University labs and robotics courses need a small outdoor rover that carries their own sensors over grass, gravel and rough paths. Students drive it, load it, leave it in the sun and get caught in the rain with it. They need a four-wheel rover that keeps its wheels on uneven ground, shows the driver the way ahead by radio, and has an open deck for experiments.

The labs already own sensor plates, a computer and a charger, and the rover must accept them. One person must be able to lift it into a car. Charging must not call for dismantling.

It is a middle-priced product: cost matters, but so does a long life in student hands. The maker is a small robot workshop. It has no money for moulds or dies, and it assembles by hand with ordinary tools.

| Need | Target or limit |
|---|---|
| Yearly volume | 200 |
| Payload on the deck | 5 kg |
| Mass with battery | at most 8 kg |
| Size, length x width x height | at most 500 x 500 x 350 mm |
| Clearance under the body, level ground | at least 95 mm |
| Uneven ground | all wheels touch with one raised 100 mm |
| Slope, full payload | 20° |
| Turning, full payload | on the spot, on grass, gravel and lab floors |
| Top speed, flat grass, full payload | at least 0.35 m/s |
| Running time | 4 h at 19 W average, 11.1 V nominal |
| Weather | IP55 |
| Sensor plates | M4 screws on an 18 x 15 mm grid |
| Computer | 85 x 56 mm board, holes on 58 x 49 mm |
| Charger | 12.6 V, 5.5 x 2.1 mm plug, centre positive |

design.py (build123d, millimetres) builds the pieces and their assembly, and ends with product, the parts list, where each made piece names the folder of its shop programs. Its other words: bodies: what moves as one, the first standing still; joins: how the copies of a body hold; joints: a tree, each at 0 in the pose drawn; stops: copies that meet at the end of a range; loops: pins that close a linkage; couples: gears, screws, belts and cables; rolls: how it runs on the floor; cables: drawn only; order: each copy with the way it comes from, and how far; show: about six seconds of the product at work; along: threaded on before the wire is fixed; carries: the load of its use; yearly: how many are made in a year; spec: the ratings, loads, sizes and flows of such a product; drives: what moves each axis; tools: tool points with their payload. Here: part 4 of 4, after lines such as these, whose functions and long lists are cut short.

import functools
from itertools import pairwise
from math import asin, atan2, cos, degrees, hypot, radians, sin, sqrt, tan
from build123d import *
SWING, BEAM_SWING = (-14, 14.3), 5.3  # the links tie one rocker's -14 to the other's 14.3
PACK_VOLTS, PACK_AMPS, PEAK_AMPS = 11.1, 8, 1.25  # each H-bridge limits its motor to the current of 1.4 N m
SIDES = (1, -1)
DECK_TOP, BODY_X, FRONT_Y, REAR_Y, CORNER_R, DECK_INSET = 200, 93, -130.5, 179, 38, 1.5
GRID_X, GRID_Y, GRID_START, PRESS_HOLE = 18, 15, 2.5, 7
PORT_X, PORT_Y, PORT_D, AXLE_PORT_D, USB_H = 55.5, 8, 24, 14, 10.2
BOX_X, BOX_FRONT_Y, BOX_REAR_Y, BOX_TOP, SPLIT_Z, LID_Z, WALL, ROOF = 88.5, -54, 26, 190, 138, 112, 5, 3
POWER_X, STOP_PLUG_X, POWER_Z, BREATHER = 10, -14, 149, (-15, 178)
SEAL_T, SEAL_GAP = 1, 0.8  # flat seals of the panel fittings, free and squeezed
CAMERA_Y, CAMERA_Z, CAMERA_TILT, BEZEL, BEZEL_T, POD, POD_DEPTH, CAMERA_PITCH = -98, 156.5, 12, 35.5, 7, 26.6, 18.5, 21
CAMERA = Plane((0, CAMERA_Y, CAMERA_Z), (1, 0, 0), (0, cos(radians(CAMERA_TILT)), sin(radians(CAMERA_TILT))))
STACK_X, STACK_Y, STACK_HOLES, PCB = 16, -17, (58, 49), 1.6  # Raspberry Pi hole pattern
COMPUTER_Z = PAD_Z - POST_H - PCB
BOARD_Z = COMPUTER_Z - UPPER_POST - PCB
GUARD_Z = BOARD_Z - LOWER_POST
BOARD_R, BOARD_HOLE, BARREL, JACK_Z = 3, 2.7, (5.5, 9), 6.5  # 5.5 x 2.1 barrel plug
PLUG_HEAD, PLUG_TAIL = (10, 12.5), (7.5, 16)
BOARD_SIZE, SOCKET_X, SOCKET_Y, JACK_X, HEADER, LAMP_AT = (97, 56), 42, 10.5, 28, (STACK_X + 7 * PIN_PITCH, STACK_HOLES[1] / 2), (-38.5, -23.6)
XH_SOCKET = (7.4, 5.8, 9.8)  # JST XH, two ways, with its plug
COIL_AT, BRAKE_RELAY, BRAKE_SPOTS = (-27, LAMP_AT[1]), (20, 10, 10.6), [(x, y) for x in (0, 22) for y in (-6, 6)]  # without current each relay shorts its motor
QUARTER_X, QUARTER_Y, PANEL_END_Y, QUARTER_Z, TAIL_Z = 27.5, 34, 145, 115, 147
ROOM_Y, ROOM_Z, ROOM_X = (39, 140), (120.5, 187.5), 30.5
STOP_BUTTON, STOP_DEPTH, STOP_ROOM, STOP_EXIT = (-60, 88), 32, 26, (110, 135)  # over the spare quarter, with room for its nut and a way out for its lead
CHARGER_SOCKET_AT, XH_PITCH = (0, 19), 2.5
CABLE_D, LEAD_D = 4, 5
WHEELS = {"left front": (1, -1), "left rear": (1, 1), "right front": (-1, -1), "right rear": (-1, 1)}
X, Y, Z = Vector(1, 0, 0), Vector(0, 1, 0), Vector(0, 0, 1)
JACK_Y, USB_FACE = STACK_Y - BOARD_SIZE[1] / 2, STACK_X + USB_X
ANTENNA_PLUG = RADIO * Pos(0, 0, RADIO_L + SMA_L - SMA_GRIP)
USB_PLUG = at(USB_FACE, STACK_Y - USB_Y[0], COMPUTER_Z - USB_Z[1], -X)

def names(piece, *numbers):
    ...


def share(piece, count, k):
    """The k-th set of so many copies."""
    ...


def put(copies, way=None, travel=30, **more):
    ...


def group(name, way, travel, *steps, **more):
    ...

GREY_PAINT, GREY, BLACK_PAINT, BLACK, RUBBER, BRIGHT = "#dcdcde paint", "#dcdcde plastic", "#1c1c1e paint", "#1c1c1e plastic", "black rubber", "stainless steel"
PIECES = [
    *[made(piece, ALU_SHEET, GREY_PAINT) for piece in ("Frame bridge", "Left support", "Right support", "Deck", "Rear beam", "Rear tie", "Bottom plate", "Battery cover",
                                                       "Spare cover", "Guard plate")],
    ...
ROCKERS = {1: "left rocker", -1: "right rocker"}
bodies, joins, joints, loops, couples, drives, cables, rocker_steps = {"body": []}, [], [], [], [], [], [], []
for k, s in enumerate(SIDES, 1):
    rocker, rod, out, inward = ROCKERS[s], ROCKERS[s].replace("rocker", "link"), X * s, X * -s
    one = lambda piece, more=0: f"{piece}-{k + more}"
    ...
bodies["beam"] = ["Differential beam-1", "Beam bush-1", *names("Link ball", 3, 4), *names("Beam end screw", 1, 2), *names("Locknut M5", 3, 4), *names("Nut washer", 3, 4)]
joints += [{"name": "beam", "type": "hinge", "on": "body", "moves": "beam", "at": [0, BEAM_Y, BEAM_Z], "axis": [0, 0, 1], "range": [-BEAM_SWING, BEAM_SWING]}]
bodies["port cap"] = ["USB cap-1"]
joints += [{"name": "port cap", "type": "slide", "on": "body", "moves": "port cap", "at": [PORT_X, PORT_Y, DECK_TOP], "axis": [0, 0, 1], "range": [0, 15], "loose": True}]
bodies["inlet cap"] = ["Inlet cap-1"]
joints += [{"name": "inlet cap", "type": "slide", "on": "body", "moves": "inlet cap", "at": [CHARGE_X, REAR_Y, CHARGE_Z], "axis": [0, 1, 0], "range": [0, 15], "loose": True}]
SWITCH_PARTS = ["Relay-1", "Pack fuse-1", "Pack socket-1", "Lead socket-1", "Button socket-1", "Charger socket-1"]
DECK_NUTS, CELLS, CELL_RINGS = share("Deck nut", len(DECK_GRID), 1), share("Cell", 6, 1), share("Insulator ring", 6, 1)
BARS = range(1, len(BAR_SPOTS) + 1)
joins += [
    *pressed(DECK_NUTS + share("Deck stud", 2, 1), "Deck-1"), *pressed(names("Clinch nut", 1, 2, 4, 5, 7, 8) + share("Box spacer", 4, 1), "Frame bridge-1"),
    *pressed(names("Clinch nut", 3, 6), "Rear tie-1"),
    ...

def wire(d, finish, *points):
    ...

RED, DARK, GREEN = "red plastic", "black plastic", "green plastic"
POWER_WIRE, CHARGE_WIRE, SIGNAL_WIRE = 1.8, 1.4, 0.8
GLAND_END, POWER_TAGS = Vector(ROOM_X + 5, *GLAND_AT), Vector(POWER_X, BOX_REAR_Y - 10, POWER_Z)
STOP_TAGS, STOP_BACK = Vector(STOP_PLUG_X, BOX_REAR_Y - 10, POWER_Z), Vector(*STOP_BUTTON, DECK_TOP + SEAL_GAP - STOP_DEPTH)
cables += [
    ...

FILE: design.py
    wire(SIGNAL_WIRE, GREEN, (POWER_TAGS + (-3, 0, -3.3), (-1, 0, -0.7)), ((-22, POWER_TAGS.Y, GUARD_Z - 2), -X), ((LAMP_AT[0], STACK_Y - LAMP_AT[1], BOARD_Z - XH_SOCKET[2]), Z)),
    *[wire(SIGNAL_WIRE, "yellow plastic", (STOP_TAGS + (-3, 0, s - 2), (-1, 0, -0.5)), ((COIL_AT[0] + s * XH_PITCH / 2, STACK_Y - COIL_AT[1], BOARD_Z - XH_SOCKET[2]), Z)) for s in SIDES],
    # The stop button's lead makes a turn in the spare quarter, so that the quarter comes off before the plug is pulled
    wire(CABLE_D, RUBBER, ((STOP_PLUG_X, BOX_REAR_Y + SEAL_GAP + 48, POWER_Z), Y), ((-(QUARTER_X + ROOM_X) / 2, *STOP_EXIT), -X), (STOP_BACK + (0, 22, -36), -X),
         (STOP_BACK + (-22, 0, -35), -Y), (STOP_BACK + (0, -22, -32), X), (STOP_BACK + (22, 0, -28), (0, 1, 0.2)), (STOP_BACK, Z)),
    *[wire(POWER_WIRE, colour, (POWER_TAGS + (4.5, 0, dz), X), ((48, POWER_TAGS.Y, 146 + dz), X), ((60, 4, 144 + dz), -Y), ((60, -40, 144 + dz), -Y),
           ((JACK_X + PLUG_TAIL[1], JACK_Y - PLUG_TAIL[0], BOARD_Z - JACK_Z + dz), -X)) for colour, dz in ((RED, 1), (DARK, -1))],
    wire(0.3, "white plastic", (CAMERA.from_local_coords((0, 10, POD_DEPTH + 3)), CAMERA.y_dir), ((0, -66, 147), Y), ((0, -52, 163), (0, 0.3, 1)), ((0.5, STACK_Y - 27, COMPUTER_Z - 2), Y)),
    wire(1.8, "#d9a08a plastic", ((ANTENNA_PLUG * Pos(-10, 0, 11.5)).position, Y), ((-68, 3, 170), (1, 0.8, -0.2)), ((-PORT_X, PORT_Y, BOX_TOP - ROOF - 8), Z)),
    wire(3, RUBBER, ((PORT_X, PORT_Y, BOX_TOP + SEAL_GAP - 14), -Z), ((PORT_X - 4, PORT_Y + 6, 165), (-1, 0.6, -0.5)), ((35, 17, 163), -X), ((-54, 16, 163), -X), ((-69, 1, 163), -Y),
         ((-69, -24, 163), -Y), ((USB_PLUG * Pos(0, 0, 18)).position, X))]


def pivot_steps(k, s):
    out, inward, name = X * s, X * -s, ROCKERS[s]
    ring = lambda n: [f"Pivot inner ring-{n}", f"Pivot outer ring-{n}"]
    return [*group(name + " support", out, 50, put(("Left support-1", "Right support-1")[k - 1]), put(f"Clinch nut-{8 + k}", Z, 10), put(share("Support grommet", 2, k), Y, 12)),
            put(share("Rivet", 4, k), out, 12),
            *group(name + " bearings", inward, 25, put(f"Bearing block-{k}"), put(ring(k + 2), out), put([f"Pivot spacer-{k}", f"Outer spacer-{k}"], out), put(ring(k), out)),
            put(share("Block screw", 4, k), out, 20)]


def crank_steps(k, s):
    out, inward = X * s, X * -s
    return [put(f"Pivot shaft-{k}", out, 45), put(f"Pivot nut-{k}", inward, 18),
            *group(ROCKERS[s] + " crank", out, 40, put(f"Rocker bracket-{k}"), put(share("Stop pin", 2, k), inward), put(share("Locknut M4", 2, k), out),
                   put([f"Link-{k}", *names("Link ball", k, k + 2)], inward), put(f"Link screw-{k}", inward), put(f"Nut washer-{k}", out), put(f"Locknut M5-{k}", out)),
            put(f"Pivot washer-{k}", out), put(f"Pivot screw-{k}", out), put(f"Beam end screw-{k}", Z), put(f"Nut washer-{k + 2}", -Z, 15), put(f"Locknut M5-{k + 2}", -Z, 15)]


order = [
    put("Frame bridge-1"), put(names("Clinch nut", 1, 2, 4, 5, 7, 8), -Z, 10), put(share("Box spacer", 4, 1), Z, 10), *pivot_steps(1, 1), *pivot_steps(2, -1),
    put("Beam axle-1", Z), put("Beam sleeve-1", -Z), *group("bushed beam", -Z, 30, put("Differential beam-1"), put("Beam bush-1", Z)), put("Large washer-1", -Z), put("Locknut M5-9", -Z),
    *crank_steps(1, 1), *crank_steps(2, -1),
    *group("deck", Z, 30, put("Deck-1"), put(DECK_NUTS, -Z, 10), put(share("Deck stud", 2, 1), Z, 15)), put(names("Locknut M3", 3, 4), -Z, 15),
    *group("electronics", -Z, 90, put("Electronics box-1"), put(share("Box insert", 4, 1), Z, 10), put("Breather-1", -Y, 12), put(share("Insert M3", 4, 1) + share("Plate insert", 4, 1), -Z, 60),
           put(share("Box grommet", 2, 1), X, 15), put(share("Box grommet", 2, 2), -X, 15), put("Antenna seal-1", -Z, 60), put("Antenna socket-1", -Z, 60), put("Antenna nut-1", Z),
           put("Panel seal-1", Z), put("USB socket-1", Z), put("USB nut-1", -Z, 60), put(names("Power seal", 1, 2), Y), put(["Power socket-1", "Stop socket-1"], Y), put(names("Power nut", 1, 2), -Y, 12),
           *group("camera pod", -CAMERA.z_dir, 30, put("Camera bezel-1"), put("Camera window-1", -CAMERA.z_dir), put("Camera-1", CAMERA.z_dir), put(share("Camera screw", 4, 1), CAMERA.z_dir)),
           *group("cooler", -Z, 60, put("Cooling plate-1"), put(share("Clinch standoff", 4, 1), Z)), put(share("Plate screw", 4, 1), -Z, 60),
           put(names("Plate gasket", *BARS), Z), put(names("Heat bar", *BARS), Z), put(names("Bar screw", *BARS), -Z, 60), put(names("Outer pad", *BARS), Z), put("Thermal pad-1", -Z, 60),
           put("Computer-1", -Z, 60), put(share("Upper standoff", 4, 1), -Z, 50), put("Radio-1", path=[[-10, 0, 0], [0, 0, -60]]),
           put("Antenna plug-1", path=[[-6, 0, 0], [0, 0, -60]]), put("USB plug-1", path=[[-10, 0, 0], [0, 0, -60]]),
           *group("controller", -Z, 40, put("Controller board-1"), put("Stacking header-1", Z), put(["Power jack-1", "Lamp socket-1", "Coil socket-1", *share("Brake relay", 4, 1), *share("Motor socket", 4, 1)], -Z)),
           put(share("Lower standoff", 4, 1), -Z), put("Guard plate-1", -Z), put(share("Guard screw", 4, 1), -Z), put("Barrel plug-1", path=[[0, -11, 0], [0, 0, -40]])),
    put(share("Box screw", 4, 1), Z),
    *group("nose", -Y, 70, put("Nose-1"), put(share("Insert M4", 4, 1), Z, 10)), put(share("Deck screw", 4, 1), Z),
    *rocker_steps, put("Lid gasket-1", -Z), put("Box lid-1", -Z), put(share("Lid screw", 4, 1), -Z),
    *group("spine", Z, 100, put("Rear beam-1"), put(names("Tie stud", 1, 2), Z, 15), put(names("Clinch nut", 11, 12), Z, 10),
           *group("tie", -Z, 15, put("Rear tie-1"), put(names("Clinch nut", 3, 6), -Z, 10)), put(names("Locknut M3", 1, 2), -Z, 15)),
    put(names("Deck screw", 9, 10), Z), put("Bottom plate-1", -Z), put(share("Bottom screw", 4, 1), -Z),
    *group("battery", None, 0, put("Battery case-1"), put(names("Insert M4", 5, 6), Z, 10), put(share("Insert M3", 4, 2), X, 10),
           *group("inlet", None, 0, put("Charging inlet-1"), put("Inlet seal-1", Y), path=[[0, -45, 0], [60, 0, 0]]), put("Inlet nut-1", Y, 15),
           put("Gland seal-1", -X), put("Battery gland-1", -X), put("Gland nut-1", path=[[12, 0, 0], [0, 0, -20], [60, 0, 0]]),
           *group("switch", None, 0, put("Switch board-1"), put(SWITCH_PARTS, X), path=[[5, 0, 0], [0, 0, 9.5], [60, 0, 0]]), put(share("Board screw", 2, 1), X, 70),
           *group("pack", X, 70, put("Cell holder-1"), put(CELLS, Y, 70), put("Cell holder-2", Y),
                  put(names("Insulator ring", 1, 2, 5, 6), Y), put(names("Insulator ring", 3, 4), -Y), put(["Link strip-1", "End strip-1"], Y), put(["Link strip-2", "End strip-2"], -Y),
                  put("Protection board-1", X), put("End cover-1", Y), put("End cover-2", -Y)),
           put("Battery gasket-1", X), *group("battery lid", X, 80, put("Battery cover-1"), put("Panel seal-2", X), put("Power button-1", X),
                                               put("Button nut-1", -X), put("Battery pad-1", -X, 20)),
           put(share("Sealing washer", 4, 1), X), put(share("Panel screw", 4, 1), X), put(names("Deck screw", 5, 6), Z), path=[[0, 11, 0], [24, 0, 0], [0, 0, 100]]),
    put("Power plug-1", path=[[0, 15, 0], [-70, 0, 0], [0, 0, 100]]),
    put("Stop plug-1", path=[[0, 15, 0], [-60, 0, 0], [0, 0, 100]]),
    *group("spare", None, 0, put("Spare quarter-1"), put(names("Insert M4", 7, 8), Z, 10), *group("spare lid", Z, 50, put("Spare cover-1"), put("Panel seal-3", Z), put("Stop button-1", Z, 50), put("Button nut-2", -Z)), put(names("Deck screw", 7, 8), Z), path=[[0, 11, 0], [-24, 0, 0], [0, 0, 100]]),
    put(share("Cover washer", 6, 1), Z), put(names("Deck screw", *range(11, 17)), Z), put("Antenna-1", Z), put("USB cap-1", Z), put("Inlet cap-1", Y)]

product = {
    "name": "Four-wheel rocker-suspension rover",
    "yearly": 200,
    "pieces": {piece: entry for one_piece in PIECES for piece, entry in one_piece.items()},
    "bodies": bodies, "joins": joins, "joints": joints, "loops": loops, "couples": couples, "drives": drives, "cables": cables, "order": order,
    "stops": [{"joint": ROCKERS[s], "at": end, "between": [pin, "Frame bridge-1"]} for s, pin in zip(SIDES, names("Stop pin", 1, 3)) for end in SWING],
    "rolls": {"along": [0, -1, 0], "wheels": [[wheel + " wheel", f"Tyre-{n}"] for n, wheel in enumerate(WHEELS, 1)]},
    "tools": [{"on": "Deck-1", "at": [0, GRID_START - GRID_Y, DECK_TOP], "payload_kg": 5}],
    "carries": [{"on": ["Deck-1"], "newtons": 50}],
    "show": [{"move": {"roll": 400}, "seconds": 2}, {"move": {"left rocker": -12}, "seconds": 1}, {"move": {"left rocker": 12}, "seconds": 1.5},
             {"move": {"left rocker": 0}, "seconds": 1}, {"move": {"roll": 0}, "seconds": 2}],
    "spec": {"size": [445, 424, 303], "grams": 7060, "volts": PACK_VOLTS, "watts": 19, "ip": 55, "run_hours": 4}}
